We make tools for small underwater inspection vehicles and sell them through dealers, who also fit and repair them.
Their customers ask for a light electric manipulator arm with three functions: an elbow, a wrist and a gripper. The vehicle does the aiming.

1. We expect to sell 200 a year. It is a premium product: reliability and easy repair count for more than a low price.
2. It works in sea water down to 300 m.
3. It carries 2 kg, weighed in water and held in the middle of the gripper. Brief overloads of 10 N m at the elbow and 1 N m at the wrist do no damage.
4. The elbow moves from folded back along the base to straight ahead. The wrist turns without end, with 0.5 N m. Both reach 50 degrees a second at 24 V.
5. The gripper opens to 90 mm at its tips, grips there with 40 N, and opens or shuts fully within 6 seconds.
6. It reaches at least 200 mm beyond the elbow's axis. It is no longer than 460 mm when straight and no higher than 100 mm above its mounting plate when folded. It weighs at most 1.2 kg in air.
7. It bolts to a flat plate by four M4 screws on a 26 mm square. The cable comes up between them and needs a four-contact bulkhead connector with an M12 x 1 thread. The front of the fixed part rests on the same plate.
8. Our lamp and camera clamps, 12 mm wide for a 40 mm round, must fit on both the fixed part and the forearm.
9. The supply is 24 V DC (18 to 30 V), 35 W at most, with control by RS-485.
10. If the supply fails, the arm holds its position and its grip.
11. No cable runs outside, where it could snag.
12. A dealer can exchange the forearm without soldering, and can check all seals before a dive without opening the arm.

## Design

**What the sea and the payload ask**

Two kilograms in mid-jaw hang 178 mm from the elbow axis: 2 x 9.81 x 0.178 = 3.5 N m. The forearm's weight in water adds about 0.4. I allow 0.4 N m for the shaft seal at depth and 0.4 for speeding up, so the elbow must give 4.7 N m.

At 300 m the pressure is 3.02 MPa. On a 23 mm shaft it pushes inward with 1.25 kN, so both output shafts need a real thrust bearing.

**Dry housings, 40 mm across**

Oil filling would relieve the walls, but it needs a compensator and bleeding at every repair. I keep the housings full of air. The clamps fix the outside at 40 mm, and aluminium 6061-T6 copes easily:

- The base tube is thinnest under its O-ring groove, with radii of 15.3 and 14.2 mm. The hoop stress there is 2 x 3.02 x 15.3² / (15.3² - 14.2²) = 44 MPa.
- The drum's closed end is 2 mm thick over a 21 mm bore and sees 0.75 x 3.02 x (10.5/2)² = 62 MPa with a stiff rim, and at most 0.75 x 3.02 x (13.25/2)² = 99 MPa where a cable gutter widens the bore to 26.5 mm.

Yield is about 240 MPa.

**Folding flat and standing straight**

Both links lie 20.5 mm aside of the elbow axis. Folded, their axes are 41 mm apart and the 40 mm collars clear each other by 1 mm. At 180 degrees the links stand in line. A push strut with a lever would be simpler, but it loses its leverage before it has covered half a turn.

**4.7 N m inside the drum**

A worm drive would hold by itself. With a 24 mm wheel and an 8 mm worm, though, the centres are 16 mm apart. A worm bearing of the same 8 mm, 10 mm past the elbow's axis, would reach 22 mm from it and break out of the drum's 20 mm radius. I therefore put everything on the elbow axis: a frameless motor of 34 x 7 mm, a 100 to 1 strain-wave gear and a crossed roller bearing of 20 x 31 x 5 mm. The middle stays hollow for the cable.

This gear runs both ways, so it needs a brake. A laminate washer rubs on the rotor shaft under a wave spring: 16.8 N x 0.3 x 7.25 mm = 0.037 N m. The loaded arm drives the rotor back with about 3.9 / 100 x 0.7 = 0.027 N m, so it stays put. The price is 3.9 W at 1000 rpm.

The motor is rated at 0.12 N m. After the drag, 0.083 x 100 gives 5.8 N m at an efficiency of 0.7, and 5.0 at 0.6 with cold grease. The gear is cut to order, because no catalogue set of this torque fits the drum. It is rated at 4.95 N m at this speed and 13.8 at peak.

**An endless wrist with a gripper beyond it**

A gripper motor that turned with the wrist would need a slip ring. Both gearmotors, 13 x 52 mm, stay fixed in the forearm instead.

One drives a hollow spindle through 15 and 53 teeth: 0.3 x 53/15 gives about 1.0 N m after losses. The seal takes up to 0.4, as at the elbow, and the rod's swivel 0.05, which leaves 0.55 before the friction of the spindle's loaded roller bearing.

The other turns an M5 x 0.8 screw through 15 and 17 teeth. Its nut pulls a rod through the spindle, with a thrust ball bearing between nut and rod, so the wrist turns freely under a full grip. The screw gives about 510 N, and the driver limits it to 600 at peak. Its shallow thread locks itself.

With a full grip at 300 m the spindle's crossed roller bearing carries 1.1 kN from the sea and 0.75 kN from the jaws, 1.85 kN along its axis, with about 0.1 kN sideways from the payload. It is rated at 2.3 kN.

**Jaws on one pin**

The rod's pin works in slots in both jaw heels, 15.5 mm to the side of each pivot. Pulling shuts the jaws. The driver ends the opening at 10.5 mm of stroke, 2.5 mm before the slots do, but heels and shoes are sized for the slots' full length. The sea pushes the 8 mm rod inward with 150 N, so depth adds to the grip and 750 N is the load for heels and pin.

Four shoes of phenolic laminate carry the pin and keep its shank off the aluminium. Each bears 250 N on a flat of 2.4 x 1.8 mm at worst, 58 MPa. One jaw is a single 5 mm blade that passes between the two blades of the other, so thin things are held too.

**Seams that keep their angle**

The elbow must stand square to the foot, and a screwed tube would stop at any angle. The base tube therefore has plain, keyed ends, and three M3 x 100 tie screws clamp it between rear collar and elbow housing. Their 4 kN keep the seams shut up to about 34 N m. The straight arm's payload puts 2 x 9.81 x 0.34 = 6.7 N m on the foot, and the brief overload of 10 N m at the elbow about 19. On the forearm the angle doesn't matter, so its tube is threaded M32 x 1.

**Wires and boards**

Two boards lie on a bent tray in the base tube: the power board with its fuses, and the elbow's driver. Gap filler leads their heat to the housing. Two more drivers sit on the forearm chassis.

The forearm's supply and bus run as a ribbon, coiled seven turns in a PTFE tube inside the elbow shaft. The joint's travel only winds the coil a little tighter or looser. From there a drilled way in the cheek leads to a keyed plug in the coupling.

**Making 200 a year**

That number doesn't repay casting tools, so the housings are turned and milled from bar. Wetted aluminium is hard anodised. The two shafts that turn in seals are stainless steel 316 with ground journals. Gears are case-hardened. The tray is laser cut and bent.

**Assembly and service**

The elbow's gear, bearing and shaft are built and meshed on the bench, then bonded and pinned in the drum. A threaded cartridge with the seals closes it. Boards, base tube, collar and tie screws follow, then the rear housing and the elbow arm.

The forearm's drives are built on the chassis, which is clamped by the forearm tube. The wrist follows, the forearm is plugged in, and the jaws go on. One notched ring releases the whole forearm, and its plug parts with it. The plugs are vented, so one vacuum port in the rear housing tests every seal except that of its own plug.

**Check against the brief**

1. Volume: suits the processes. Cost: not costed. Repair: the forearm comes off at one ring, but the elbow's gear is bonded in, so how a dealer changes it has to be worked out. Reliability: not shown; seals, washer and gears need a life test.
2. 300 m: the walls worked out above hold. The seals and the other walls are to be tested, and so is corrosion where stainless steel touches the anodised aluminium.
3. 2 kg in mid-jaw: 4.7 N m against 4.95, but the friction in it is an estimate, so it is to be tested. At the very tips only about 1.7 kg is within the gear's rating. Overloads: met at the drives. The gear bears 13.8 N m, and 1 N m at the wrist puts 1 x 15/53 = 0.28 N m on a gearhead with a peak of 0.45. The couplings are to be tested under these overloads.
4. Elbow: 200 degrees of travel, met. Speed: 60 degrees/s needs 22.3 V at rated torque, so it is to be tested; at 18 V it falls to about 40. Wrist: endless and 68 degrees/s, met; 0.55 N m against 0.5 hangs on the seal's friction and leaves out the roller bearing's, which has to be worked out, so it is to be tested.
5. Gripper: opens about 92 mm, met. The slots' full 13 mm of stroke would open 106 mm, but take about 7 s at 18 V. The jaws' driver therefore ends the opening at 10.5 mm: 10.5 / 2.5 = 4.2 s at 24 V and 10.5 / (2.5 x 18/24) = 5.6 s at 18 V, met. Both are close, so the time at 18 V against the sea's push on the rod, and the opening with the play in screw and shoes, are to be tested. Tip force is 490 x 7.75 / 82 = 46 N before friction, to be tested.
6. Reach 224 mm, straight length 415 mm, folded height at most 88 mm with shut jaws: met. Mass: adding up the pieces gives about 1.05 kg. That is under 1.2, and the first arm will be weighed.
7. Mounting: four M4 on the 26 mm square with the connector between them, met. The front rest touches only the flanks of the elbow's neck, so it supports but doesn't clamp. Nothing holds the rest itself yet: its two 6.6 mm holes need screws in the plate, which the buyer must still allow.
8. Clamps: both collars offer 15.4 mm, met. With a clamp fitted the arm can't fold flat. That stays open: the 20.5 mm offset must grow, unless the buyer, who is still to be asked, will take clamps off for folding.
9. Supply: the rated loads take about 33 W. Above 35 W the drivers slow down, to be tested. The converters bear 42 V against 30, met. RS-485 is wired to all three drivers, but their software has yet to be written.
10. Power failure: the screw holds the grip. The elbow holds if the washer's friction stays above about 0.22, or 0.27 once it has worn by 0.2 mm, to be tested. The wrist has no brake: its seal and gearhead must hold an off-centre load by friction, also to be tested.
11. No outside cable: met.
12. Exchange: met. Vacuum check: missed for one seal, the vacuum plug's own O-ring, which has to be looked over as the plug goes in; met for all others. The dealer's pump needs an adapter that screws the plug home under vacuum, so that the vacuum sensors on the driver boards check this ring too; that makes it a special tool. How its key is sealed, and how the air gets past the loosened plug's thread, has to be worked out.

The weak spots are mine to watch. The heel slots' corners reach an estimated 210 MPa with the pin at the slots' outer ends, close to yield, and need a load test. The elbow gear has one source and 5 per cent in hand. Open jaws meet the rear housing in the folded position unless the wrist is turned, so that software must bar this move. The jaws' position is only counted, so a lost count needs a new zero with empty jaws.

The model that follows doesn't have the pump adapter, which must be ready when the first dealer gets an arm.

design.py (build123d, millimetres) builds the pieces and their assembly, and ends with product, the parts list, where each made piece names the folder of its shop programs. Its other words: bodies: what moves as one, the first standing still; joins: how the copies of a body hold; joints: a tree, each at 0 in the pose drawn; holds_by: the pair that keeps a setting, or hand, or load; stops: copies that meet at the end of a range; loops: pins that close a linkage; couples: gears, screws, belts and cables; cables: drawn only; order: each copy with the way it comes from, and how far; show: about six seconds of the product at work; stands: false if it is held, hung or bolted down; mounted: what a wall, door or bench holds; part_of: the larger machine; in_place: wound, tied or threaded where it sits; yearly: how many are made in a year; spec: the ratings, loads, sizes and flows of such a product; drives: what moves each axis; tools: tool points with their payload; unit: two parts of one bought reducer or screw. Part 1 of 4:

FILE: design.py
"""Three-function underwater manipulator arm: elbow, endless wrist and pivoting jaws, for 300 m of water."""

import math

from build123d import *


# ---------------------------------------------------------------- skin and pose
COLLAR_D, WAIST_D = 40, 36
COLLAR_R = COLLAR_D / 2
OFFSET = 20.5  # from the elbow axis to the axis of either tube
SEAM = 0.4  # chamfer on both sides of every seam
BLEND = 1.5  # radius at both ends of a 45 degree step
STEP = (COLLAR_D - WAIST_D) / 2
RIM_R = 3  # rounding of the drum's and the cheek's rims
PLAY = 0.05  # comes off every spigot
GLUE_GAP = 0.02  # in seats that take retaining compound
ELBOW_ANGLE, WRIST_ANGLE, JAW_ANGLE = 58.5, -9, 27  # from folded, from the elbow's plane, from shut
ELBOW_TRAVEL = 200

# stations along the base tube, from the elbow axis
NECK_FACE = 35
BASE_TUBE_L, REAR_COLLAR_L, REAR_RING_L = 76.5, 16, 12
REAR_COLLAR_AT = NECK_FACE + BASE_TUBE_L
REAR_RING_AT = REAR_COLLAR_AT + REAR_COLLAR_L
WEDGE_AT = REAR_RING_AT + REAR_RING_L

# stations along the forearm, from the elbow axis
SOCKET_FACE = 30
CAP_AT, FORE_TUBE_AT, WRIST_COLLAR_AT, WRIST_FACE = 35.2, 61.5, 108.5, 127
HEAD_AT, HEAD_FLOOR, PIVOT_AT = 127.3, 137, 142
FORE_TUBE_L = WRIST_COLLAR_AT - FORE_TUBE_AT

# ---------------------------------------------------------------- threaded and sealed joints
CORD, GROOVE_W, GROOVE_DEEP = 1.5, 2, 1.2  # every static O-ring, squeezed by a fifth
PITCH = 1  # of all housing threads but the elbow cartridge's
TUBE_THREAD, TUBE_SEAL_D, TUBE_SPIGOT_L = 32, 33, 9  # M32 x 1, on the forearm
TUBE_CORE = TUBE_THREAD - PITCH
TUBE_SEAL_DEEP, TUBE_THREAD_DEEP = 3.8, 9.8
TUBE_LAND, RELIEF_W = 0.6, 1.5
TUBE_BORE, TUBE_FLANGE = 28.4, 2.5
CLAMP_GAP = 0.1  # left in both seams of the forearm tube, so that its ends clamp the chassis and the wrist bearing
BASE_SPIGOT_L, BASE_SEAT_DEEP = 7, 7.3  # the base tube's ends are plain and keyed, so that the elbow stands square to the foot
BASE_RELIEF_D, BASE_RELIEF_AT = 31, 3  # between its flanges the bore is relieved
TIES, TIE_R, TIE_L, TIE_THREAD_L = 3, 11.1, 100, 18
TIE_DEEP, TIE_SINK_D, TIE_SINK_DEEP = 7.5, 5.7, 3.2
TUBE_KEY_D, TUBE_KEY_L, TUBE_KEY_R, TUBE_KEY_OUT, TUBE_NOTCH_R = 2.5, 6, 15.1, 3, 0.8  # a dowel in a notch at each end of that tube
SPIGOT_D, SPIGOT_L = 30, 14.5  # the keyed spigot of both couplings
SPIGOT_SEAL_AT = 11.6
NUT_GAP, DRAW = 0.1, 0.4  # behind and before a coupling's nut when it is tight: 10 N m press the spigot's end on its web with 2 kN
CLIP_GROOVE_D, CLIP_GROOVE_W, CLIP_D, CLIP_T = 29, 0.9, 32.6, 0.8  # spiral retaining ring for a 30 mm shaft
KEY_D, KEY_L, KEY_PLAY, KEY_SPARE, KEY_MOUTH_D = 3, 18, 0.03, 0.5, 4  # two solid dowels take a coupling's roll, 35 N m in shear
REAR_KEYS, FORE_KEYS = (10.2, -80, 80), (12, 250, 310)  # radius and angles, unevenly spaced, so that a coupling goes on one way only
REAR_KEY_OUT = 10  # the keys are 3.9 in their holes before the rear ring meets its thread
PLUG_W, PLUG_NARROW, PLUG_H, PLUG_R = 11, 9.4, 6, 2  # both halves of a module connector lie in pockets of this D, which clock them
PLUG_DEEP, SOCKET_DEEP, PLUG_GAP = 2.5, 6, 0.4  # each half rests on its pocket's floor; the gap is left between them when the nut is tight
NOSE_INSET, NOSE_L, NOSE_PLAY, NOSE_LEAD = 1.2, 3.4, 0.1, 0.4  # the plug's nose floats in the socket
WIRE_SLOT, WIRE_ROOM, AIR_HOLE = (8.5, 4), 4, 1  # behind each half; the air hole lets one vacuum port serve all housings
SPRING_PIN_D, SPRING_PIN_HOLE = 1.5, 1.6
DOWEL_PRESS, DOWEL_PLAY, REAM_SHORT = 0.02, 0.02, 0.5  # a dowel's seat is reamed so much under, its second hole so much over; a reamed hole is drilled so much deeper
KEY_SEAT, TUBE_KEY_SEAT = KEY_D - DOWEL_PRESS, TUBE_KEY_D - DOWEL_PRESS
SINK_D, M3_HOLE = 6.72, 3.2  # for ISO 10642 M3

# ---------------------------------------------------------------- rear housing and saddle
WEDGE_NECK, FOOT_L, FOOT_DROP, FOOT_CORNER = 5, 47, 23.5, 3
WEDGE_TOE = 6  # height left at the rear end of the slope
SLOPE = math.degrees(math.atan2(COLLAR_R + FOOT_DROP - WEDGE_TOE, FOOT_L))
WEDGE_WAY_D, WEDGE_WAY_END = 5, 22.5  # from the module socket to the bulkhead connector
HOLLOW_R, HOLLOW_FROM, HOLLOW_CORNER, HOLLOW_ENDS = 12.4, 4.4, 3.4, (3, 15.5)  # the spigot is hollow over and under the socket
FOOT_POCKET_W, FOOT_POCKET_ENDS, FOOT_POCKET_ACROSS, FOOT_POCKET_R = 16, (7.5, 45), 35, 5  # a cross between the mounting screws
PORT_AT, PORT_THREAD, PORT_DEEP = 23.5, 12, 15  # M12 x 1 for the bulkhead connector
WELL_D, WELL_DEEP = 25, 8  # the connector lies sunk in the foot, with room for its socket wrench
CONNECTOR_D, CONNECTOR_FLATS, CONNECTOR_H, CONNECTOR_IN = 19, 17, 4, 7
MOUNT_SQUARE, MOUNT_THREAD, MOUNT_DEEP = 26, 4, 11  # four M4 for the vehicle
VENT_DOWN, VENT_THREAD, VENT_SEAT_D, VENT_SEAT_DEEP, VENT_DEEP = 10, 5, 10, 2.5, 10  # vacuum port in the slope
VENT_PLUG_L, VENT_AIR_D, VENT_AIR_DEEP = 5, 2, 17
UNION_THREAD, UNION_L, UNION_LIP = 36, 6.5, 2.8  # M36 x 1
REAR_CLIP_AT = NUT_GAP + UNION_LIP
REAR_WEB = (BASE_SEAT_DEEP, REAR_COLLAR_L + REAR_RING_L - SPIGOT_L)
BASE_Z = FOOT_DROP  # foot and saddle stand on one plane
ELBOW_Z = BASE_Z + OFFSET
SADDLE_AT, SADDLE_L, SADDLE_W, SADDLE_H = 18.5, 60, 15, 10.5
SADDLE_HOLES, SADDLE_HOLE_D, SADDLE_SINK_D, SADDLE_SINK_DEEP = 45, 6.6, 13, 6
SADDLE_GROOVES, SADDLE_GROOVE_D, SADDLE_GROOVE_DEEP = 35, 2.5, 2

# ---------------------------------------------------------------- elbow: stations along its axis, from the tubes' plane
DRUM_END, CHEEK_AT = 13, 13.3
KEEL = 32  # slope of the housing's underside
CHEEK_CLEAR = 22.5  # the neck is cut back to here for the cheek
FACET = 40  # slope of the arm's outer face
THROAT, THROAT_R, CHIN_R = 37, 23, 4  # the socket's underside: slope, radius round the drum, rounded corner
READER_FLOOR, READER_ROOM, MOTOR_FLOOR, STATOR_AT, SPLINE_AT = -18, 21, -16, -14, -5
STATOR_D, STATOR_BORE, STACK, WINDING_D, WINDING_H = 34, 22, 7, 31.5, 1.7
ROTOR_D, ROTOR_BORE, ROTOR_HUB_AT, ROTOR_COLLAR_D = 21.4, 17, -11.2, 18.5
WAVE_W, WAVE_BORE, WAVE_FLAT, WAVE_PRESS = 3.5, 15, 14.4, 0.015  # a ground seat in an H5 bore
SPLINE_D, SPLINE_W, SPLINE_PITCH_D, SPLINE_ROOM = 36.5, 4, 32, 32.6  # the circular spline is a sleeve with the output bearing's seat
SPLINE_LIP_D, SPLINE_LIP, SPLINE_NECK, SPLINE_NECK_AT, SPLINE_END = 28.8, 0.9, 33.5, 5.2, 9.3
SPLINE_PIN_D, SPLINE_PIN_L, SPLINE_PIN_IN, SPLINE_PIN_Y, SPLINE_PIN_DIP = 3, 8, 1.3, 1.6, 39  # a cross pin from the neck keys it, clear of its teeth
SPLINE_SPOT_D, SPLINE_SPOT_AT = 6, 4  # spot face on which that pin's hole starts, so far from the pin's inner end
CUP_L, CUP_BOSS_D, CUP_BOSS_H, ELBOW_RATIO = 10, 20.5, 2.5, 100
CUP_WALL, CUP_FLOOR, CUP_FLANGE_D, CUP_FLANGE_T = 0.4, 8.4, 22.5, 0.8
CUP_SCREW_R, CUP_SCREW_DEEP = 7, 4.8  # four M2.5
CUP_PIN_D, CUP_PIN_L, CUP_PIN_R, CUP_PIN_ANGLE = 2, 5, 8, 22.5  # two spring pins take the torque
ROLLER_BEARING = (20, 31, 5)  # crossed rollers, in elbow and wrist
ROTOR_BEARING = (8, 12, 3.5)
ROLLER_AT = SPLINE_AT + CUP_L
SHAFT_BACK = ROLLER_AT + 0.15 - CHEEK_AT  # shorter than the narrowest inner ring, so that the flexspline's flange always clamps it
JOURNAL_D, JOURNAL_GAP, RING_RELIEF = 23, 0.1, 26.5  # under both rotary seals, plunge ground without lead
LEAD_IN, LEAD_IN_L = 0.3, 0.8  # 20 degree cone wherever a seal in a bore is entered
STEM_BORE, STEM_PILOT, PILOT_PLAY, STEM_END, STEM_FLAT = 4.5, 9.2, 0.01, -15.2, 7.6  # the ground pilot centres the flexspline
LINER_BORE, LINER_D, LINER_L, LINER_OUT, LINER_PRESS = 5, 6, 26, 0.4, 0.1  # PTFE tube in the stem
RIBBON_T, COIL_D, COIL_TURNS, COIL_AT, COIL_END = 0.7, 4.1, 7, -17, 7.5  # the forearm's bus is a coil of ribbon in that tube
DRAG_D, DRAG_FACE_BORE, DRAG_T, DRAG_RELIEF, DRAG_BOSS_D, DRAG_BOSS_H, DRAG_PLAY = 16.4, 12.6, 1.2, 0.2, 11.6, 0.6, 0.15  # friction washer on the rotor's hub
DRAG_SPRING, DRAG_WAVES, DRAG_SPRING_FREE, DRAG_SPRING_FITTED = (12, 16, 0.15), 3, 2.2, 1  # 14 N a mm press it on with 17 N
DRAG_SEAT = ROTOR_HUB_AT - DRAG_T - DRAG_SPRING_FITTED
CARTRIDGE_THREAD, CARTRIDGE_PITCH, CARTRIDGE_SEAL_D, CARTRIDGE_L, CARTRIDGE_RELIEF = 37, 0.5, 37.5, 7.4, 1.3  # M37 x 0.5
SPANNER_R, SPANNER_D, SPANNER_DEEP = 14.8, 2, 1.8
ARM_SCREW_R, ARM_SCREW_DEEP, ARM_DOWEL_R, ARM_DOWEL_ANGLE, ARM_DOWEL_DEEP = 7.5, 5, 8.6, 70, 2.8  # four M3, two dowels
FACE_SEAL_D = 6
CHANNEL, CHANNEL_D, CHANNEL_Y, CHANNEL_L = 137, 3.5, (CHEEK_AT + COLLAR_R) / 2, 27  # drilled way through the cheek
CHANNEL_THREAD, CHANNEL_PITCH, CHANNEL_THREAD_DEEP = 4, 0.5, 9.7  # M4 x 0.5 for its screw plug
CHANNEL_SEAT_D, CHANNEL_SEAT_DEEP, CHANNEL_MOUTH_D, CHANNEL_MOUTH_DEEP = 5, 5.1, 5.7, 1.3
BUNG_HEAD_L, BUNG_L, BUNG_RELIEF, BUNG_HEX, BUNG_HEX_DEEP = 4, 3.8, 0.9, 2, 1.3  # that plug
BUNG_GROOVE_AT, BUNG_GROOVE_W, BUNG_GROOVE_D = 0.6, 1.3, 3.5
HUB_POCKET_D, HUB_POCKET_DEEP = 5, 5.2
RISER_Y, RISER_LEAN, RISER_D = 15, 14, 3.2  # from the channel's end up to the module socket
NECK_ROOM, NECK_ROOM_AT, NECK_ROOM_DEEP = (25, 8.5), (-2, 1.8), 13  # pocket in the neck's floor
DUCT_FROM, DUCT_TURN, DUCT_DIP, DUCT_D = (10.7, -15.1, -9.8), 15, 28, 6  # from the drum's floor into the neck
GUTTER_W, GUTTER_R = 8, 12  # in the drum's floor, under the windings to the duct
DUCT_AROUND = math.degrees(math.atan2(-DUCT_FROM[2], DUCT_FROM[0]))
ELBOW_MAGNET_D, ELBOW_READER, READER_R = 16, (5, 7, 2.4), 6.5
ELBOW_SEAL_AT, WRIST_SEAL_AT, SEAL_GROOVE_W, SEAL_GROOVE_DEEP = 1.4, 2.2, 1.85, 1.35  # middles of the rotary seals, which are squeezed by a tenth

# ---------------------------------------------------------------- boards and tray
BOARD_T, BOARD_W, BOARD_HOLE = 1, 20, 2.2
DRIVER_L, DRIVER_HOLES = 28, 21
POWER_L, POWER_HOLES = 40, 15
DRIVER_SOCKETS = {"phases": (-4.4, 5.2), "hall": (-4.4, -4.4), "bus in": (2.4, 4.4), "bus out": (2.4, -4.4), "encoder": (9.7, -5.8)}
POWER_SOCKETS = {"vehicle": (15.2, 0), "elbow": (-16.3, 4.6), "forearm": (-16.3, -4.6)}
TRAY_T, TRAY_L, TRAY_TOP, TRAY_FOOT_W, TRAY_FOOT_H = 2, 68, -1.5, 14, 10.5
TRAY_SCREWS, TRAY_SCREW_DROP, TRAY_SCREW_DEEP, TRAY_HOLE = 8, 7.3, 5.5, 2.8
TRAY_BOARDS = (20.5, 56)  # middles of the driver and the power board, from the foot
STANDOFF_H = 3
GAP_PAD = (10, TRAY_FOOT_W, STANDOFF_H)  # gap filler leads each base board's heat into the tray, and so to the wetted housing
GAP_PADS_AT = (-2, 0)  # under the driver's bridge and the power board's diode, from each board's middle

# ---------------------------------------------------------------- coupling ring and forearm
NOTCHES, NOTCH_R, NOTCH_DEEP, RING_HOLES, RING_HOLE_D, RING_HOLE_DEEP = 9, 8, 1.3, 3, 2, 3
COUPLING_AT = SOCKET_FACE + NUT_GAP
COUPLING_W = CAP_AT - DRAW - COUPLING_AT
COUPLING_THREAD, SLEEVE_L, SLEEVE_RELIEF = 34, 4.8, 1.3  # M34 x 1
FORE_CLIP_AT = NUT_GAP + COUPLING_W + SLEEVE_L
CAP_NECK = (38.8, 48.8)
CAP_THREAD_L, CAP_PILOT_AT, CAP_SEAL_AT = 4.6, 40.7, 41.4
SPIGOT_END = SOCKET_FACE + SPIGOT_L
CHASSIS_AT, CHASSIS_FLANGE_D, CHASSIS_D = 48, 30.8, 28.3
CAP_WEB_T = CHASSIS_AT - SPIGOT_END
FORE_KEY_OUT = KEY_L - CAP_WEB_T  # the keys stand out of the cap and go in first, 2 before the motors' tails and 10 before the thread
FORE_PLUG = (0.8, 9.6)  # the module connector lies beside the motors' tails
CHASSIS_PIN_R, CHASSIS_PIN_L = 13, 8
MOTOR_FACE, PLATE_FACE, PLATE_RIM = 84, 87, 0.3
MOTOR_D, MOTOR_L, MOTOR_ROOM, MOTOR_BOSS, MOTOR_BOSS_L, MOTOR_SCREWS = 13, 52, 13.5, 5.5, 0.8, 10
WRIST_MOTOR_RATIO, JAW_MOTOR_RATIO = 256, 110
GEARHEAD_L, MOTOR_TAIL_D = (28, 24), (12, 13)  # wrist and jaws: four and three stages, and the motor behind them
TAIL_PLAY, TAIL_FLOOR, TAIL_BORE_ENDS = 0.5, 31, (25, 17)  # the tails reach through the cap's web into the elbow arm's spigot
LEAD_WAY, LEAD_WAY_D = (9.3, 6.3), 4  # beside each tail, for its leads
WAIST_W, WAIST_TO, BUS_WAY_TURN, BUS_WAY_TO = 3.2, 3.6, -6.3, (3.4, -8.2)  # the jaws' bus crosses between the tails
M1_6_HOLE, M1_6_SINK_D, MOTOR_SINK_DEEP = 1.7, 3.2, 1.7
MOTOR_SHAFT_D, MOTOR_SHAFT_FLAT, MOTOR_SHAFT_L, MOTOR_THREAD_L = 3, 2.5, 8.5, 3.5
SPINE_W, SPINE_H, BOSS_D, BOSS_TOP, BOSS_DEEP = 9, 14, 4.4, 8.4, 4.4
FORE_BOARD_AT = 67.8
WINDOW_AT, WINDOW_D, THROAT_W = (4.5, 9.5), 5, 3.5  # four cable windows, open to the motors' rooms

# ---------------------------------------------------------------- gears of wrist and jaws, all on one level
MODULE, PINION_Z, GEAR_Z, RING_Z, GEARS_AT, GEAR_W, BACKLASH = 0.4, 15, 17, 53, 87.6, 3, 0.04
SHIFT = 0.25  # profile shift of the pinions and the ring gear
WRIST_MOTOR_AT = MODULE * (RING_Z - PINION_Z) / 2
JAW_MOTOR_AT = MODULE * ((PINION_Z + GEAR_Z) / 2 + SHIFT)
MOTOR_SPOTS = ((WRIST_MOTOR_AT, 0), (-JAW_MOTOR_AT, 0))
PINION_HUB_D, PINION_HUB_L, RUNNING = 4, 2, 0.03  # a pinion runs between a ball bearing in the plate and its hub in the bridge, so the gearhead only gives torque
TAIL_BEARING, WEB_BEARING, THRUST_BEARING, SWIVEL_BEARING = (3, 6, 2), (4, 7, 2), (5, 10, 4), (8, 14, 4)
TAIL_AT, TAIL_ROOM_D, TAIL_ROOM_DEEP = PLATE_FACE - TAIL_BEARING[2], 4.5, 0.3
BRIDGE_D, BRIDGE_GAP, BRIDGE_T, BRIDGE_BOSS_H = 20.5, 8.6, 1.9, 0.4
BRIDGE_AT = GEARS_AT + GEAR_W + 0.2
RING_GEAR_D, RING_GEAR_TIP, RING_GEAR_BORE, RING_GEAR_END = 26, 20.8, 22.8, 104
MAGNET_D, MAGNET_BORE, MAGNET_T = 26.6, 24, 1.2
WRIST_READER, WRIST_READER_R, WRIST_READER_GAP, READER_SEAT = (5, 2, 5), 11.8, 0.4, (10, 5)
WRIST_READER_AT = GEARS_AT - WRIST_READER_GAP - WRIST_READER[2]

# ---------------------------------------------------------------- lead screw, nut, rod and spindle
CARRIER_AT, CARRIER_END = BRIDGE_AT + BRIDGE_T, 104  # the nut stops on the carrier's end when the jaws are shut
CARRIER_D, CARRIER_FLANGE_T, CARRIER_WALL = 16.4, 2.3, 1.7
CARRIER_SCREWS = (6.6, 16.2)  # four M1.6 through carrier and bridge
SCREW_D, SCREW_PITCH, SCREW_END, SCREW_HOLE = 5, 0.8, 122, 5.3
SCREW_SEAT_D, SCREW_SEAT_FLAT = 3.8, 3.45
SCREW_FLAT_AT = SCREW_SEAT_FLAT - (SCREW_SEAT_D + GLUE_GAP) / 2
SCREW_COLLAR_D = 9.4  # it stands between both thrust bearings
SCREW_COLLAR = (CARRIER_AT + BRIDGE_BOSS_H + PLAY + THRUST_BEARING[2], CARRIER_END - CARRIER_WALL - THRUST_BEARING[2])
NUT_D, NUT_THREAD_L, NUT_L = 16.4, 4.8, 11.8
GUIDE_D, GUIDE_L, GUIDE_R, GUIDE_DEEP = 2, 20, 6.6, 3.5  # two dowels bonded in the nut slide in the carrier and keep it from turning
GUIDE_SEAT = GUIDE_D + GLUE_GAP
ROD_D, ROD_COLLAR_D, ROD_COLLAR_T, ROD_BOSS_D, ROD_BORE_DEEP = 8, 10.5, 1.3, 7, 14
SWIVEL_RING_AT = NUT_THREAD_L + ROD_COLLAR_T + SWIVEL_BEARING[2]
SWIVEL_RING_BORE, SWIVEL_RING_T, SWIVEL_GROOVE_D, SWIVEL_GROOVE_W = 11.8, 0.6, 14.6, 0.7  # spiral retaining ring for a 14 mm bore
TAB_T, TAB_SLOT, TAB_L, ROD_STROKE = 2, 2.1, 10.7, 10.5  # the driver ends the opening 2.5 before the heel slots do, so that it takes less than 6 s at 18 V too
BALL_BEARING, BALL_AT = (20, 27, 4), 104.5
WRIST_ROLLER_AT = WRIST_COLLAR_AT + TUBE_SPIGOT_L
TUBE_STEP_AT = 89.5
SPINDLE_AT, SPINDLE_END, SPINDLE_BORE, SPINDLE_ROOM_END = 97, 135, 17, 129
SPINDLE_THREAD_L, SPINDLE_RELIEF_D, SPINDLE_RELIEF_W = 4, 18.6, 2.15  # M20 x 1; the set screw stands in its relief
GEAR_HUB_D, GEAR_HUB_NOSE_D, SET_SCREW_L = 24, 22.4, 4
SET_SCREW_AT = SPINDLE_AT + SPINDLE_THREAD_L + SPINDLE_RELIEF_W / 2
ROD_SEAL_AT, ROD_SEAL_D = 130, 10.5
HEAD_SCREW_R, HEAD_SCREW_DEEP = 8.7, 4.5  # four M3

# ---------------------------------------------------------------- wrist head and jaws
HEAD_NECK = 2.5
PIVOTS, LUG_R, JAW_SLOT, CROSS_SLOT = 31, 4.5, 10.2, 13
PIVOT_SINK_D, PIVOT_SINK_AT, SLEEVE_D, SLEEVE_BORE = 6.5, 10, 4.5, 3.1
PIVOT_SLEEVE_L = JAW_SLOT - 0.06  # slides in between the anodised lugs, which the pivot screw draws against it
SINGLE_T, TWIN_T, TWIN_GAP, BOSS_R = 5, 10, 5.2, 4.3
# a jaw is drawn shut, its pivot at the origin, its length along y
BITE = -PIVOTS / 2
JAW_BACK = ((4.5, -0.5), (4, 46.5), (-14, 81.6))
BACK_BEVEL, BACK_BEVEL_FROM = 0.6, 8  # along both faces of the back, from so far up the jaw
BITE_BEVEL, BITE_BEVEL_ENDS = 0.8, (61.5, 84)  # along both faces of the single jaw's straight edge, to lead it in between the twin blades
JAW_TIP = ((-14.9, 81.9), (BITE, 81.2))
JAW_EDGE = ((BITE, 63.5), (-11, 35), (-15.6, 6.8))
JAW_HOLES = (((-3.2, 13.7), 15), ((-1.3, 30.2), 13), ((-2.5, 44.5), 11), ((-5.6, 56.6), 9), ((-9.8, 66.3), 7))
TEETH, TOOTH_PITCH, TOOTH_DEEP, FIRST_TOOTH = 26, 2, 0.8, 11.5
HEEL_TILT, HEEL_L, HEEL_R, HEEL_CORNER, HEEL_FILLET, PIN_D = 3.5, 20.7, 5.8, 4.8, 4.5, 4
HEEL_T, HEEL_GAP, HEEL_PAD = 5.9, 6.1, 1.5  # the single jaw is thicker round its fork, so that all four leaves are 1.9 or more
SHOE_L, SHOE_W, SHOE_R, INNER_SHOE_T, OUTER_SHOE_T = 6, 5.5, 1.8, 1.8, 1.9  # the pin bears on each leaf of a heel through a sliding shoe
SHOE_PLAY = 0.15  # in the anodised slot, with room to swell
TIP_SLOT = ((-11.5, 44), (-1.5, 61))  # floor of the gap between the twin blades
TWIN_FORK, SINGLE_FORK = ((-33.5, -8.6), 31.5), ((-35.3, -2.5), 25)  # centre and radius of the sawn forks; the twin's opens into its first hole
PIN_HEAD_D, PIN_HEAD_H, PIN_HEX, PIN_HEX_DEEP, PIN_GRIP, PIN_RELIEF, PIN_TAIL = 7.6, 2.2, 2.5, 1.3, 11, 0.9, 6
PIN_RISE = PIVOTS / 2 * math.tan(math.radians(JAW_ANGLE + HEEL_TILT))
PIN_LOWEST = 0.7
ROD_PIN_AT = PIVOT_AT + PIN_LOWEST - CARRIER_END - NUT_THREAD_L

LOW, HIGH = (Align.CENTER, Align.CENTER, Align.MIN), (Align.CENTER, Align.CENTER, Align.MAX)


def polar(radius, degrees):
    return Vector(radius * math.cos(math.radians(degrees)), radius * math.sin(math.radians(degrees)))


def half_section(*corners):
    """Sketch of a turned piece from corners (diameter, z); a third figure chamfers that corner, or rounds it if negative."""
    spots = [Vector(c[0] / 2, c[1]) for c in corners]
    points = []
    for k, corner in enumerate(corners):
        ways = [(spots[n % len(spots)] - spots[k]).normalized() for n in (k - 1, k + 1)]
        points += [spots[k] + way * corner[2] for way in ways] if corner[2:] and corner[2] > 0 else [spots[k]]
    with BuildSketch() as section:
        with BuildLine():
            Polyline(*points, close=True)
        make_face()
        for spot, corner in zip(spots, corners):
            if corner[2:] and corner[2] < 0:
                fillet(section.vertices().sort_by_distance(spot)[0], -corner[2])
    return Plane.XZ * section.sketch


def groove(d, z, width, deep, way=1):
    """Corners of a groove in a diameter; a negative depth cuts it into a bore."""
    return [(d, z), (d - 2 * deep, z), (d - 2 * deep, z + way * width), (d, z + way * width)]


def seal_groove(bore, z, way=1):
    """Corners of an O-ring groove on the spigot that enters this bore."""
    return groove(bore - PLAY, z, GROOVE_W, GROOVE_DEEP - PLAY / 2, way)


def journal_groove(middle, way):
    """Corners of the groove for a rotary seal."""
    return groove(JOURNAL_D + JOURNAL_GAP, middle - way * SEAL_GROOVE_W / 2, SEAL_GROOVE_W, JOURNAL_GAP / 2 - SEAL_GROOVE_DEEP, way)


def lead_in(z, stock, way=1):
    """Corners of the cone by which a journal enters its seal; stock is what is left on the radius for grinding."""
    return [(JOURNAL_D + 2 * stock, z + way * LEAD_IN_L * (1 + stock / LEAD_IN)), (JOURNAL_D - 2 * LEAD_IN, z)][::way]


def tube_flange(z, way):
    """Corners from a tube's waist over its flange and its seal."""
    at = lambda along: z + way * along
    return [(WAIST_D, at(-TUBE_FLANGE - STEP), -BLEND), (COLLAR_D, at(-TUBE_FLANGE), -BLEND), (COLLAR_D, z, SEAM), (TUBE_SEAL_D - PLAY, z), *seal_groove(TUBE_SEAL_D, at(TUBE_LAND), way)]


def tube_end(z, way, bore):
    """Corners from a tube's waist over its flange, seal and thread to its bore."""
    land, relief = TUBE_SEAL_D - PLAY, TUBE_SEAL_D - 2 * GROOVE_DEEP
    at = lambda along: z + way * along
    lands = 2 * TUBE_LAND + GROOVE_W
    return [*tube_flange(z, way), (land, at(lands)), (relief, at(lands)), (relief, at(lands + RELIEF_W)),
            (TUBE_THREAD, at(lands + RELIEF_W)), (TUBE_THREAD, at(TUBE_SPIGOT_L), 0.6), (bore, at(TUBE_SPIGOT_L), 0.3)]


def tube_seat(z, way):
    """Corners of the sealed and threaded bore that takes a tube's end."""
    at = lambda along: z + way * along
    return [(TUBE_SEAL_D, z, SEAM), (TUBE_SEAL_D, at(TUBE_SEAL_DEEP)), (TUBE_THREAD, at(TUBE_SEAL_DEEP + PITCH / 2)),
            (TUBE_THREAD, at(TUBE_THREAD_DEEP)), (TUBE_CORE, at(TUBE_THREAD_DEEP))]


def spigot_section(clip_at, grooved):
    """The keyed spigot of a coupling, its root at z = 0; the retaining ring lies on its groove's loaded flank. It carries its O-ring, or has a cone to enter it."""
    d = SPIGOT_D - PLAY
    end = [*seal_groove(SPIGOT_D, SPIGOT_SEAL_AT), (d, SPIGOT_L, SEAM)] if grooved else [(d, SPIGOT_L - LEAD_IN_L), (d - 2 * LEAD_IN, SPIGOT_L)]
    return half_section((0, 0), (d, 0), *groove(d, clip_at + CLIP_T - CLIP_GROOVE_W, CLIP_GROOVE_W, (d - CLIP_GROOVE_D) / 2), *end, (0, SPIGOT_L))


def plug_section(inset=0):
    """The D of a module connector, its wide side on +x."""
    x, wide, narrow = (size / 2 - PLUG_R for size in (PLUG_H, PLUG_W, PLUG_NARROW))
    with BuildSketch() as section:
        Polygon((x, -wide), (x, wide), (-x, narrow), (-x, -narrow), align=None)
        offset(amount=PLUG_R - inset)
    return section.sketch


def wire_slot():
    with BuildSketch() as slot:
        SlotOverall(*WIRE_SLOT, rotation=90)
    return slot.sketch


def connector_pocket(deep):
    """Seat of either half of a module connector and the room for its wires, from z = 0 downward."""
    with BuildPart() as pocket:
        extrude(plug_section(), amount=deep, dir=(0, 0, -1))
        extrude(wire_slot(), amount=deep + WIRE_ROOM, dir=(0, 0, -1))
    return pocket.part


def key_spots(radius, *angles):
    return [polar(radius, angle) for angle in angles]


def drill(d, depth, point=140):
    """A blind hole with the drill's cone, from z = 0 downward."""
    tip = d / 2 / math.tan(math.radians(point / 2))
    with BuildPart() as hole:
        revolve(half_section((0, 0), (d, 0), (d, -depth), (0, -depth - tip)), axis=Axis.Z)
    return hole.part


def tapped(d, pitch, depth):
    """A blind tapped hole: the thread, and one and a half pitches of core hole under it."""
    core, thread = d - pitch, depth - 1.5 * pitch
    with BuildPart() as hole:
        revolve(half_section((0, 0), (d, 0), (d, -thread), (core, -thread), (core, -depth), (0, -depth - core / 2 * math.tan(math.radians(20)))), axis=Axis.Z)
    return hole.part


def reamed(d, depth):
    """A blind reamed hole, with what is left of its drilled pilot."""
    pilot = round(d, 1) - 0.1
    with BuildPart() as hole:
        revolve(half_section((0, 0), (d, 0), (d, -depth), (pilot, -depth), (pilot, -depth - REAM_SHORT), (0, -depth - REAM_SHORT - pilot / 2 * math.tan(math.radians(20)))), axis=Axis.Z)
    return hole.part


def d_section(d, flat):
    """A round with one flat, on its +x side."""
    with BuildSketch() as section:
        Circle(d / 2)
        with Locations((flat - d / 2, 0)):
            Rectangle(d, d, align=(Align.MIN, Align.CENTER), mode=Mode.SUBTRACT)
    return section.sketch


def gear_section(teeth, inner_r, outer_r, shift, thicker):
    """Involute teeth of 20 degrees between two radii, the first on +x."""
    pitch_r = MODULE * teeth / 2
    base_r = pitch_r * math.cos(math.radians(20))
    involute = lambda r: math.tan(a := math.acos(min(base_r / r, 1))) - a
    tooth = MODULE * (math.pi / 2 + 2 * shift * math.tan(math.radians(20))) + thicker
    half = lambda r: math.degrees(tooth / (2 * pitch_r) + involute(pitch_r) - involute(r))
    radii = [inner_r, (inner_r + outer_r) / 2, outer_r] if inner_r > base_r else [inner_r, base_r, (base_r + outer_r) / 2, outer_r]
    with BuildSketch() as section:
        with BuildLine():
            for k in range(teeth):
                middle = 360 * k / teeth
                rise, fall = ([polar(r, middle + side * half(r)) for r in radii] for side in (-1, 1))
                for flank in (rise, fall):
                    ThreePointArc(*flank[-3:])
                    if len(flank) > 3:
                        Line(*flank[:2])
                Line(rise[-1], fall[-1])
                Line(fall[0], polar(inner_r, middle + 360 / teeth - half(inner_r)))
        make_face()
    return section.sketch


# ================================================================ base
def slope_plane():
    """The rear housing's sloping back, at the vacuum port."""
    down = polar(VENT_DOWN, -SLOPE)
    return Plane((WEDGE_NECK + down.X, 0, COLLAR_R + down.Y), x_dir=(down.X, 0, down.Y), z_dir=(-down.Y, 0, down.X))


def hollow_section():
    """The hollow over the module socket, in the spigot's end."""
    with BuildSketch() as section:
        Circle(HOLLOW_R)
        split(bisect_by=Plane.YZ.offset(HOLLOW_FROM))
        fillet([corner for corner in section.vertices() if corner.X < HOLLOW_R / 2], HOLLOW_CORNER)
    return section.sketch


def foot_pocket():
    """The connector's well and the cross round it, about the connector's axis."""
    front, rear = (x - PORT_AT for x in FOOT_POCKET_ENDS)
    with BuildSketch() as pocket:
        Circle(WELL_D / 2)
        RectangleRounded(FOOT_POCKET_W, FOOT_POCKET_ACROSS, FOOT_POCKET_R)
        with Locations(((front + rear) / 2, 0)):
            RectangleRounded(rear - front, FOOT_POCKET_W, FOOT_POCKET_R)
    return pocket.sketch


def make_rear_housing():
    """Origin on the tube's axis at the root of the spigot; x runs to the rear."""
    forward = Plane((0, 0, 0), x_dir=(0, 0, 1), z_dir=(-1, 0, 0))
    end, foot = forward.offset(SPIGOT_L), Plane((PORT_AT, 0, -FOOT_DROP), x_dir=(1, 0, 0), z_dir=(0, 0, -1))
    with BuildPart() as spigot:
        revolve(spigot_section(REAR_CLIP_AT, grooved=True), axis=Axis.Z)
    with BuildPart() as housing:
        with BuildSketch(Plane.XY.offset(-FOOT_DROP)):
            with Locations((WEDGE_NECK + FOOT_L / 2, 0)):
                RectangleRounded(FOOT_L, COLLAR_D, FOOT_CORNER)
        extrude(amount=FOOT_DROP)
        with BuildSketch(Plane.YZ):
            Circle(COLLAR_R)
        extrude(amount=WEDGE_NECK + FOOT_L - FOOT_CORNER)
        chamfer(housing.faces().sort_by(Axis.X)[0].edges(), SEAM)
        split(bisect_by=slope_plane(), keep=Keep.BOTTOM)
        add(forward * spigot.part)
        for turn, floor in zip((0, 180), HOLLOW_ENDS):
            extrude(end * Rot(0, 0, turn) * hollow_section(), amount=SPIGOT_L + floor, dir=(1, 0, 0), mode=Mode.SUBTRACT)
        with Locations(end):
            add(connector_pocket(SOCKET_DEEP), mode=Mode.SUBTRACT)
            Cylinder(WEDGE_WAY_D / 2, SPIGOT_L + WEDGE_WAY_END, align=HIGH, mode=Mode.SUBTRACT)
            with Locations(*key_spots(*REAR_KEYS)):
                add(reamed(KEY_SEAT, KEY_L - REAR_KEY_OUT), mode=Mode.SUBTRACT)
        extrude(foot * foot_pocket(), amount=WELL_DEEP, dir=(0, 0, 1), mode=Mode.SUBTRACT)
        with Locations(foot):
            with Locations((0, 0, -WELL_DEEP)):
                Cylinder((PORT_THREAD - PITCH) / 2, PORT_DEEP, align=HIGH, mode=Mode.SUBTRACT)
                Cylinder(PORT_THREAD / 2, CONNECTOR_IN + 2 * PITCH, align=HIGH, mode=Mode.SUBTRACT)
            with GridLocations(MOUNT_SQUARE, MOUNT_SQUARE, 2, 2):
                add(tapped(MOUNT_THREAD, 0.7, MOUNT_DEEP), mode=Mode.SUBTRACT)
        with Locations(slope_plane()):
            Cylinder(VENT_SEAT_D / 2, VENT_SEAT_DEEP, align=HIGH, mode=Mode.SUBTRACT)
            add(tapped(VENT_THREAD, 0.8, VENT_DEEP), mode=Mode.SUBTRACT)
            add(drill(VENT_AIR_D, VENT_AIR_DEEP), mode=Mode.SUBTRACT)
    return housing.part


def make_rear_ring():
    """Union nut that draws the rear collar onto the rear housing; it is tightened with a strap wrench."""
    length, core = REAR_RING_L - NUT_GAP - DRAW, UNION_THREAD - PITCH
    with BuildPart() as ring:
        revolve(half_section((COLLAR_D, 0, 0.2), (COLLAR_D, length, SEAM), (SPIGOT_D + 0.1, length, 0.3), (SPIGOT_D + 0.1, length - UNION_LIP),
                             (core, length - UNION_LIP), (core, UNION_L + 0.6), (UNION_THREAD, UNION_L + 0.6), (UNION_THREAD, 0)), axis=Axis.Z)
    return ring.part


def rear_collar_section():
    end, relief = REAR_COLLAR_L + UNION_L, UNION_THREAD - 1.4
    return half_section((COLLAR_D, 0, SEAM), (COLLAR_D, REAR_COLLAR_L, 0.2), (relief, REAR_COLLAR_L), (relief, REAR_COLLAR_L + RELIEF_W),
                        (UNION_THREAD, REAR_COLLAR_L + RELIEF_W), (UNION_THREAD, end, 0.6), (SPIGOT_D, end, 0.8), (SPIGOT_D, REAR_WEB[1]),
                        (0, REAR_WEB[1]), (0, REAR_WEB[0]), (TUBE_SEAL_D, REAR_WEB[0]), (TUBE_SEAL_D, 0, SEAM))


def make_rear_collar():
    """Its web holds the module plug, the tie screws' heads and the keys of both sides; -x is up."""
    with BuildPart() as collar:
        revolve(rear_collar_section(), axis=Axis.Z)
        with Locations(Location((0, 0, REAR_WEB[1]), 180)):
            add(connector_pocket(PLUG_DEEP), mode=Mode.SUBTRACT)
            with Locations(*key_spots(*REAR_KEYS)):
                CounterSinkHole((KEY_D + KEY_PLAY) / 2, KEY_MOUTH_D / 2, REAR_WEB[1] - REAR_WEB[0], 90)
            with PolarLocations(TIE_R, TIES):
                CounterBoreHole(M3_HOLE / 2, TIE_SINK_D / 2, TIE_SINK_DEEP, REAR_WEB[1] - REAR_WEB[0])
        with Locations(Location((TUBE_KEY_R, 0, REAR_WEB[0]), (180, 0, 0))):
            add(reamed(TUBE_KEY_SEAT, TUBE_KEY_L - TUBE_KEY_OUT), mode=Mode.SUBTRACT)
    return collar.part


def base_tube_section():
    end = lambda z, way: [*tube_flange(z, way), (TUBE_SEAL_D - PLAY, z + way * BASE_SPIGOT_L, SEAM), (TUBE_BORE, z + way * BASE_SPIGOT_L, 0.3),
                          (TUBE_BORE, z - way * BASE_RELIEF_AT), (BASE_RELIEF_D, z - way * BASE_RELIEF_AT)]
    return half_section(*end(0, -1)[::-1], *end(BASE_TUBE_L, 1))


def tube_notches():
    """Both key notches, seen from outside the wall; the tube's length lies along y."""
    with BuildSketch() as notches:
        with Locations((0, -BASE_SPIGOT_L), (0, BASE_TUBE_L + BASE_SPIGOT_L)):
            RectangleRounded(TUBE_KEY_D + KEY_PLAY, 2 * TUBE_KEY_OUT, TUBE_NOTCH_R)
    return notches.sketch


def make_base_tube():
    with BuildPart() as tube:
        revolve(base_tube_section(), axis=Axis.Z)
        extrude(Plane.YZ * tube_notches(), amount=COLLAR_R, mode=Mode.SUBTRACT)
    return tube.part


def make_saddle():
    """Half of the mounting clamp; it lies under the elbow's neck."""
    with BuildPart() as saddle:
        with BuildSketch():
            SlotOverall(SADDLE_L, SADDLE_W, rotation=90)
        extrude(amount=SADDLE_H)
        with BuildSketch(Plane.YZ):
            with Locations((0, BASE_Z)):
                Circle(COLLAR_R)
            with GridLocations(SADDLE_GROOVES, 1, 2, 1):
                SlotOverall(2 * SADDLE_GROOVE_DEEP, SADDLE_GROOVE_D, rotation=90)
        extrude(amount=SADDLE_W, both=True, mode=Mode.SUBTRACT)
        with Locations((0, 0, SADDLE_H)):
            with GridLocations(1, SADDLE_HOLES, 1, 2):
                CounterBoreHole(SADDLE_HOLE_D / 2, SADDLE_SINK_D / 2, SADDLE_SINK_DEEP)
    return saddle.part


def make_tray():
    """Bent strip that carries both base boards; origin on the neck's floor, on the tube's axis."""
    with BuildPart() as tray:
        with BuildSketch(Plane.XZ) as side:
            Polygon((0, TRAY_TOP), (0, TRAY_TOP - TRAY_FOOT_H), (TRAY_T, TRAY_TOP - TRAY_FOOT_H), (TRAY_T, TRAY_TOP - TRAY_T),
                    (TRAY_L, TRAY_TOP - TRAY_T), (TRAY_L, TRAY_TOP), align=None)
            fillet(side.vertices().sort_by_distance((TRAY_T, TRAY_TOP - TRAY_T))[0], TRAY_T)
            fillet(side.vertices().sort_by_distance((0, TRAY_TOP))[0], 2 * TRAY_T)
        extrude(amount=TRAY_FOOT_W / 2, both=True)
        with Locations(Plane.YZ):
            with Locations(*[(side * TRAY_SCREWS / 2, TRAY_TOP - TRAY_SCREW_DROP) for side in (-1, 1)]):
                Cylinder(TRAY_HOLE / 2, 2 * TRAY_T, mode=Mode.SUBTRACT)
        with Locations(*[(x, 0) for x in tray_holes()]):
            Hole(2 / 2)
    return tray.part


def tray_holes():
    return [middle + side * apart / 2 for middle, apart in zip(TRAY_BOARDS, (DRIVER_HOLES, POWER_HOLES)) for side in (-1, 1)]


def board(length, holes):
    with BuildPart() as card:
        with BuildSketch():
            RectangleRounded(length, BOARD_W, 1)
            with GridLocations(holes, 1, 2, 1):
                Circle(BOARD_HOLE / 2, mode=Mode.SUBTRACT)
        extrude(amount=BOARD_T)
    return card.part


def make_driver_board():
    return board(DRIVER_L, DRIVER_HOLES)


def make_power_board():
    return board(POWER_L, POWER_HOLES)


# ================================================================ elbow
def keel_touch(slope):
    """Where a half's sloping face leaves the hub's circle."""
    return polar(COLLAR_R, -90 - slope)


def elbow_half(slope, reach):
    """Either half of the elbow: a hub about y with a rounded face at y = -20, blended into a round neck that runs below it to x = reach."""
    mouth = Plane((reach, 0, -OFFSET), x_dir=(0, 1, 0), z_dir=(1, 0, 0))
    touch, inward = keel_touch(slope), polar(1, 90 - slope)
    with BuildPart() as neck:
        with BuildSketch(mouth):
            Circle(COLLAR_R)
        extrude(amount=COLLAR_R - RIM_R - reach)
        chamfer(neck.faces().sort_by(Axis.X)[-1].edges(), SEAM)
    with BuildPart() as half:
        with BuildSketch(Plane.XZ.offset(COLLAR_R)):
            with BuildLine():
                ThreePointArc((COLLAR_R, 0), (0, COLLAR_R), touch)
                Polyline(touch, (COLLAR_R, touch.Y - (COLLAR_R - touch.X) * math.tan(math.radians(slope))), (COLLAR_R, 0))
            make_face()
        extrude(amount=-COLLAR_D)
        fillet(half.faces().sort_by(Axis.Y)[0].edges(), RIM_R)
        with BuildSketch(mouth):
            with BuildLine():
                CenterArc((0, 0), COLLAR_R, 180, 180)
                Polyline((COLLAR_R, 0), (COLLAR_R, 3 * COLLAR_R), (-COLLAR_R, 3 * COLLAR_R), (-COLLAR_R, 0))
            make_face()
        extrude(amount=-2 * reach, mode=Mode.INTERSECT)
        add(neck.part)
        split(bisect_by=Plane((touch.X, 0, touch.Y), z_dir=(inward.X, 0, inward.Y)))
    return half.part


def duct_plane():
    """At the blind end of the hole that leads the cables from the drum's floor into the neck."""
    flat = polar(1, -DUCT_DIP)
    return Plane(DUCT_FROM, x_dir=(-flat.Y, 0, flat.X), z_dir=(flat.X, math.tan(math.radians(DUCT_TURN)), flat.Y))


def spline_pin_plane():
    """At the inner end of the circular spline's cross pin, pointing out into the neck."""
    out = polar(1, -SPLINE_PIN_DIP)
    spot = out * (SPLINE_D / 2 - SPLINE_PIN_IN)
    return Plane((spot.X, SPLINE_PIN_Y, spot.Y), x_dir=(0, 1, 0), z_dir=(out.X, 0, out.Y))


def drum_bores():
    """From the mouth down: seal, thread, spline's seat, stator's seat, and room for the windings and the encoder."""
    seal_end = DRUM_END - TUBE_SEAL_DEEP
    return half_section((0, DRUM_END), (CARTRIDGE_SEAL_D + 2 * SEAM, DRUM_END), (CARTRIDGE_SEAL_D, DRUM_END - SEAM), (CARTRIDGE_SEAL_D, seal_end),
                        (CARTRIDGE_THREAD, seal_end), (CARTRIDGE_THREAD, ROLLER_AT), (SPLINE_D, ROLLER_AT), (SPLINE_D, SPLINE_AT), (STATOR_D, SPLINE_AT), (STATOR_D, STATOR_AT),
                        (WINDING_D + 1, STATOR_AT), (WINDING_D + 1, MOTOR_FLOOR), (READER_ROOM, MOTOR_FLOOR), (READER_ROOM, READER_FLOOR), (0, READER_FLOOR))


def gutter_section():
    with BuildSketch() as section:
        SlotCenterPoint(polar(GUTTER_R / 2, DUCT_AROUND), polar(GUTTER_R, DUCT_AROUND), GUTTER_W)
    return section.sketch


def neck_room():
    with BuildSketch() as section:
        with Locations(NECK_ROOM_AT):
            SlotOverall(*NECK_ROOM)
    return section.sketch

def make_elbow_housing():
    """Origin on the elbow axis, in the plane of the tubes."""
    drum = Plane(origin=(0, 0, 0), x_dir=(1, 0, 0), z_dir=(0, 1, 0))
    mouth = Plane((NECK_FACE, 0, -OFFSET), x_dir=(0, 1, 0), z_dir=(1, 0, 0))
    with BuildPart() as housing:
        add(elbow_half(KEEL, NECK_FACE))
        with Locations((CHEEK_CLEAR, DRUM_END, 0)):
            Box(2 * COLLAR_D, COLLAR_R, 3 * COLLAR_D, align=(Align.MAX, Align.MIN, Align.CENTER), mode=Mode.SUBTRACT)
        revolve(drum * drum_bores(), axis=Axis.Y, mode=Mode.SUBTRACT)
        bores = half_section((0, 0), (TUBE_SEAL_D + 2 * SEAM, 0), (TUBE_SEAL_D, -SEAM), (TUBE_SEAL_D, -BASE_SEAT_DEEP), (0, -BASE_SEAT_DEEP))
        revolve(mouth * bores, axis=Axis(mouth.origin, mouth.z_dir), mode=Mode.SUBTRACT)
        with Locations(duct_plane()):
            Cylinder(DUCT_D / 2, NECK_FACE, align=LOW, mode=Mode.SUBTRACT)
        with Locations(mouth.offset(-BASE_SEAT_DEEP)):
            with Locations(*[(side * TRAY_SCREWS / 2, TRAY_TOP - TRAY_SCREW_DROP) for side in (-1, 1)]):
                add(tapped(2.5, 0.45, TRAY_SCREW_DEEP), mode=Mode.SUBTRACT)
            with PolarLocations(TIE_R, TIES, 90):
                add(tapped(3, 0.5, TIE_DEEP), mode=Mode.SUBTRACT)
            with Locations((0, -TUBE_KEY_R)):
                add(reamed(TUBE_KEY_SEAT, TUBE_KEY_L - TUBE_KEY_OUT), mode=Mode.SUBTRACT)
        extrude(mouth.offset(-BASE_SEAT_DEEP) * neck_room(), amount=NECK_ROOM_DEEP, dir=(-1, 0, 0), mode=Mode.SUBTRACT)
        extrude(drum.offset(READER_FLOOR) * gutter_section(), amount=MOTOR_FLOOR - READER_FLOOR, dir=(0, 1, 0), mode=Mode.SUBTRACT)
        with Locations(spline_pin_plane()):
            Cylinder((SPLINE_PIN_D + GLUE_GAP) / 2, SPLINE_SPOT_AT, align=LOW, mode=Mode.SUBTRACT)
        with Locations(spline_pin_plane().offset(SPLINE_SPOT_AT)):
            Cylinder(SPLINE_SPOT_D / 2, NECK_FACE, align=LOW, mode=Mode.SUBTRACT)
    return housing.part


def make_cartridge():
    """Screws into the drum over the finished gear unit, clamps the output bearing and holds both seals; it centres nothing. Its outer face is z = 0."""
    land, relief, skirt = CARTRIDGE_SEAL_D - PLAY, CARTRIDGE_THREAD - 1.4 * CARTRIDGE_PITCH, SPLINE_NECK + 0.2
    lands, lip, hole = 2 * TUBE_LAND + GROOVE_W, DRUM_END - ROLLER_AT - ROLLER_BEARING[2], JOURNAL_D + JOURNAL_GAP
    over_spline, round_bearing = SPLINE_END + 0.3 - DRUM_END, ROLLER_BEARING[1] + 0.2
    with BuildPart() as cartridge:
        revolve(half_section((land, 0), *seal_groove(CARTRIDGE_SEAL_D, -TUBE_LAND, -1), (land, -lands), (relief, -lands), (relief, -lands - CARTRIDGE_RELIEF),
                             (CARTRIDGE_THREAD, -lands - CARTRIDGE_RELIEF), (CARTRIDGE_THREAD, -CARTRIDGE_L, 0.3), (skirt, -CARTRIDGE_L, 0.3),
                             (skirt, over_spline), (round_bearing, over_spline), (round_bearing, -lip),
                             (RING_RELIEF, -lip), (RING_RELIEF, 0.2 - lip), (hole, 0.2 - lip), *journal_groove(-ELBOW_SEAL_AT, 1), (hole, 0)), axis=Axis.Z)
        with PolarLocations(SPANNER_R, 4):
            add(drill(SPANNER_D, SPANNER_DEEP), mode=Mode.SUBTRACT)
    return cartridge.part


def shaft_rounds():
    """Diameter and both ends of journal, bearing seat, pilot and stem, which are ground in one setting."""
    ends = (0, ROLLER_AT + ROLLER_BEARING[2] - CHEEK_AT, SHAFT_BACK, SPLINE_AT + WAVE_W - CHEEK_AT, STEM_END - CHEEK_AT)
    return list(zip((JOURNAL_D, ROLLER_BEARING[0], STEM_PILOT - PILOT_PLAY, ROTOR_BEARING[0]), ends, ends[1:]))


def shaft_section(stock=0):
    rounds = [corner for d, top, end in shaft_rounds() for corner in ((d + 2 * stock, top), (d + 2 * stock, end, 0.2 + stock))]
    end, seat = STEM_END - CHEEK_AT, LINER_D - LINER_PRESS
    floor = end + LINER_L - LINER_OUT
    return half_section((STEM_BORE, 0, 0.2), *lead_in(0, stock, -1), *rounds[1:], (seat, end, 0.2), (seat, floor), (STEM_BORE, floor))


def make_elbow_shaft():
    """Hollow output shaft; z = 0 is the face that the arm is screwed to, and the cable channel lies along +x."""
    with BuildPart() as shaft:
        revolve(shaft_section(), axis=Axis.Z)
        with BuildSketch():
            Circle(FACE_SEAL_D / 2 + GROOVE_W)
            Circle(FACE_SEAL_D / 2, mode=Mode.SUBTRACT)
        extrude(amount=-GROOVE_DEEP, mode=Mode.SUBTRACT)
        with PolarLocations(ARM_SCREW_R, 4, 45):
            add(tapped(3, 0.5, ARM_SCREW_DEEP), mode=Mode.SUBTRACT)
        with PolarLocations(ARM_DOWEL_R, 2, ARM_DOWEL_ANGLE):
            add(reamed(2, ARM_DOWEL_DEEP), mode=Mode.SUBTRACT)
        with Locations(Plane((0, 0, SHAFT_BACK), x_dir=(1, 0, 0), z_dir=(0, 0, -1))):
            with PolarLocations(CUP_SCREW_R, 4):
                add(tapped(2.5, 0.45, CUP_SCREW_DEEP), mode=Mode.SUBTRACT)
            with PolarLocations(CUP_PIN_R, 2, -CUP_PIN_ANGLE):
                add(drill(CUP_PIN_D, CUP_PIN_L - CUP_BOSS_H), mode=Mode.SUBTRACT)
        with Locations((STEM_FLAT - ROTOR_BEARING[0] / 2, 0, ROTOR_HUB_AT - CHEEK_AT)):
            Box(JOURNAL_D, JOURNAL_D, ROTOR_HUB_AT - STEM_END, align=(Align.MIN, Align.CENTER, Align.MAX), mode=Mode.SUBTRACT)
    return shaft.part


def rotor_shaft_section(stock=0):
    """z = 0 is the face that the drag washer rubs on; stock is left for grinding on the seats of the wave generator and both bearings."""
    length, wave_at, collar_at = (y - ROTOR_HUB_AT for y in (SPLINE_AT + WAVE_W, SPLINE_AT, STATOR_AT + STACK))
    hub, wave, seat, wide = ROTOR_BORE - GLUE_GAP, WAVE_BORE + WAVE_PRESS + 2 * stock, ROTOR_BEARING[1] - 2 * stock, ROTOR_BEARING[2]
    shoulder = ROTOR_BEARING[1] - 1
    return half_section((hub, 0, 0.3), (hub, collar_at), (ROTOR_COLLAR_D, collar_at), (ROTOR_COLLAR_D, wave_at), (wave, wave_at), (wave, length, 0.3 + stock),
                        (seat, length, 0.2 + stock), (seat, length - wide), (shoulder, length - wide), (shoulder, wide), (seat, wide), (seat, 0, 0.2 + stock))


def make_rotor_shaft():
    """Hollow hub of the motor's rotor; the wave generator is pressed on, and a flat drives it."""
    with BuildPart() as shaft:
        revolve(rotor_shaft_section(), axis=Axis.Z)
        with Locations((WAVE_FLAT - WAVE_BORE / 2 - GLUE_GAP, 0, SPLINE_AT - ROTOR_HUB_AT)):
            Box(WAVE_BORE, WAVE_BORE, WAVE_W, align=(Align.MIN, Align.CENTER, Align.MIN), mode=Mode.SUBTRACT)
    return shaft.part


def drag_section(bore=ROTOR_BEARING[0] - 2):
    """z = 0 is the rubbing face; the relief clears the bearing, and the boss centres the spring."""
    end = -DRAG_T - DRAG_BOSS_H
    return half_section((DRAG_FACE_BORE, 0), (DRAG_D, 0), (DRAG_D, -DRAG_T), (DRAG_BOSS_D, -DRAG_T), (DRAG_BOSS_D, end, 0.2), (bore, end), (bore, -DRAG_RELIEF), (DRAG_FACE_BORE, -DRAG_RELIEF))


def drag_bore():
    return d_section(ROTOR_BEARING[0] + DRAG_PLAY, STEM_FLAT + DRAG_PLAY)


def make_drag_washer():
    """Slides on the stem's flat and rubs dry on the rotor shaft, on the side away from the gear's grease, so that no load drives the elbow back."""
    with BuildPart() as washer:
        revolve(drag_section(), axis=Axis.Z)
        extrude(drag_bore(), amount=DRAG_T + DRAG_BOSS_H, both=True, mode=Mode.SUBTRACT)
    return washer.part


def hub_plane():
    """On the cheek's inner face at the elbow axis, x along the cable channel, in the arm's frame."""
    way = polar(1, CHANNEL)
    return Plane((OFFSET, CHEEK_AT, 0), x_dir=(way.X, 0, way.Y), z_dir=(0, 1, 0))


def riser_plane():
    """At the channel's blind end, pointing up to the module socket."""
    end, lean = polar(CHANNEL_L, CHANNEL), polar(1, 90 + RISER_LEAN)
    return Plane((OFFSET + end.X, RISER_Y, end.Y), x_dir=(1, 0, 0), z_dir=(0, lean.X, lean.Y))


def throat_section():
    """What is cut from the socket to clear the drum, seen along the elbow axis: a slope with a rounded chin, and an arc round the drum."""
    axis, touch = Vector(OFFSET, 0), Vector(OFFSET, 0) + polar(THROAT_R, 90 + THROAT)
    face, under = polar(1, 180 + FACET), polar(1, 90 + THROAT)
    across = face.X * under.Y - face.Y * under.X
    centre = axis + Vector((COLLAR_R - CHIN_R) * under.Y - (THROAT_R + CHIN_R) * face.Y, (THROAT_R + CHIN_R) * face.X - (COLLAR_R - CHIN_R) * under.X) / across
    chin, far = centre + face * CHIN_R, 2 * COLLAR_D
    with BuildSketch() as section:
        with BuildLine():
            RadiusArc(chin, centre - under * CHIN_R, -CHIN_R)
            Line(centre - under * CHIN_R, touch)
            RadiusArc(touch, (OFFSET, THROAT_R), THROAT_R)
            Polyline((OFFSET, THROAT_R), (far, THROAT_R), (far, -far), chin + face * COLLAR_D, chin)
        make_face()
    return section.sketch


def tail_rooms():
    """What the gearmotors' tails and their leads need, in the cap's web and in the spigot."""
    with BuildSketch() as rooms:
        for spot, d, side in zip(MOTOR_SPOTS, MOTOR_TAIL_D, (1, -1)):
            with Locations(spot):
                Circle((d + TAIL_PLAY) / 2)
            with Locations(side * Vector(LEAD_WAY)):
                Circle(LEAD_WAY_D / 2)
        SlotCenterPoint((FORE_PLUG[0], 0), (FORE_PLUG[0], WAIST_TO), WAIST_W)
    return rooms.sketch
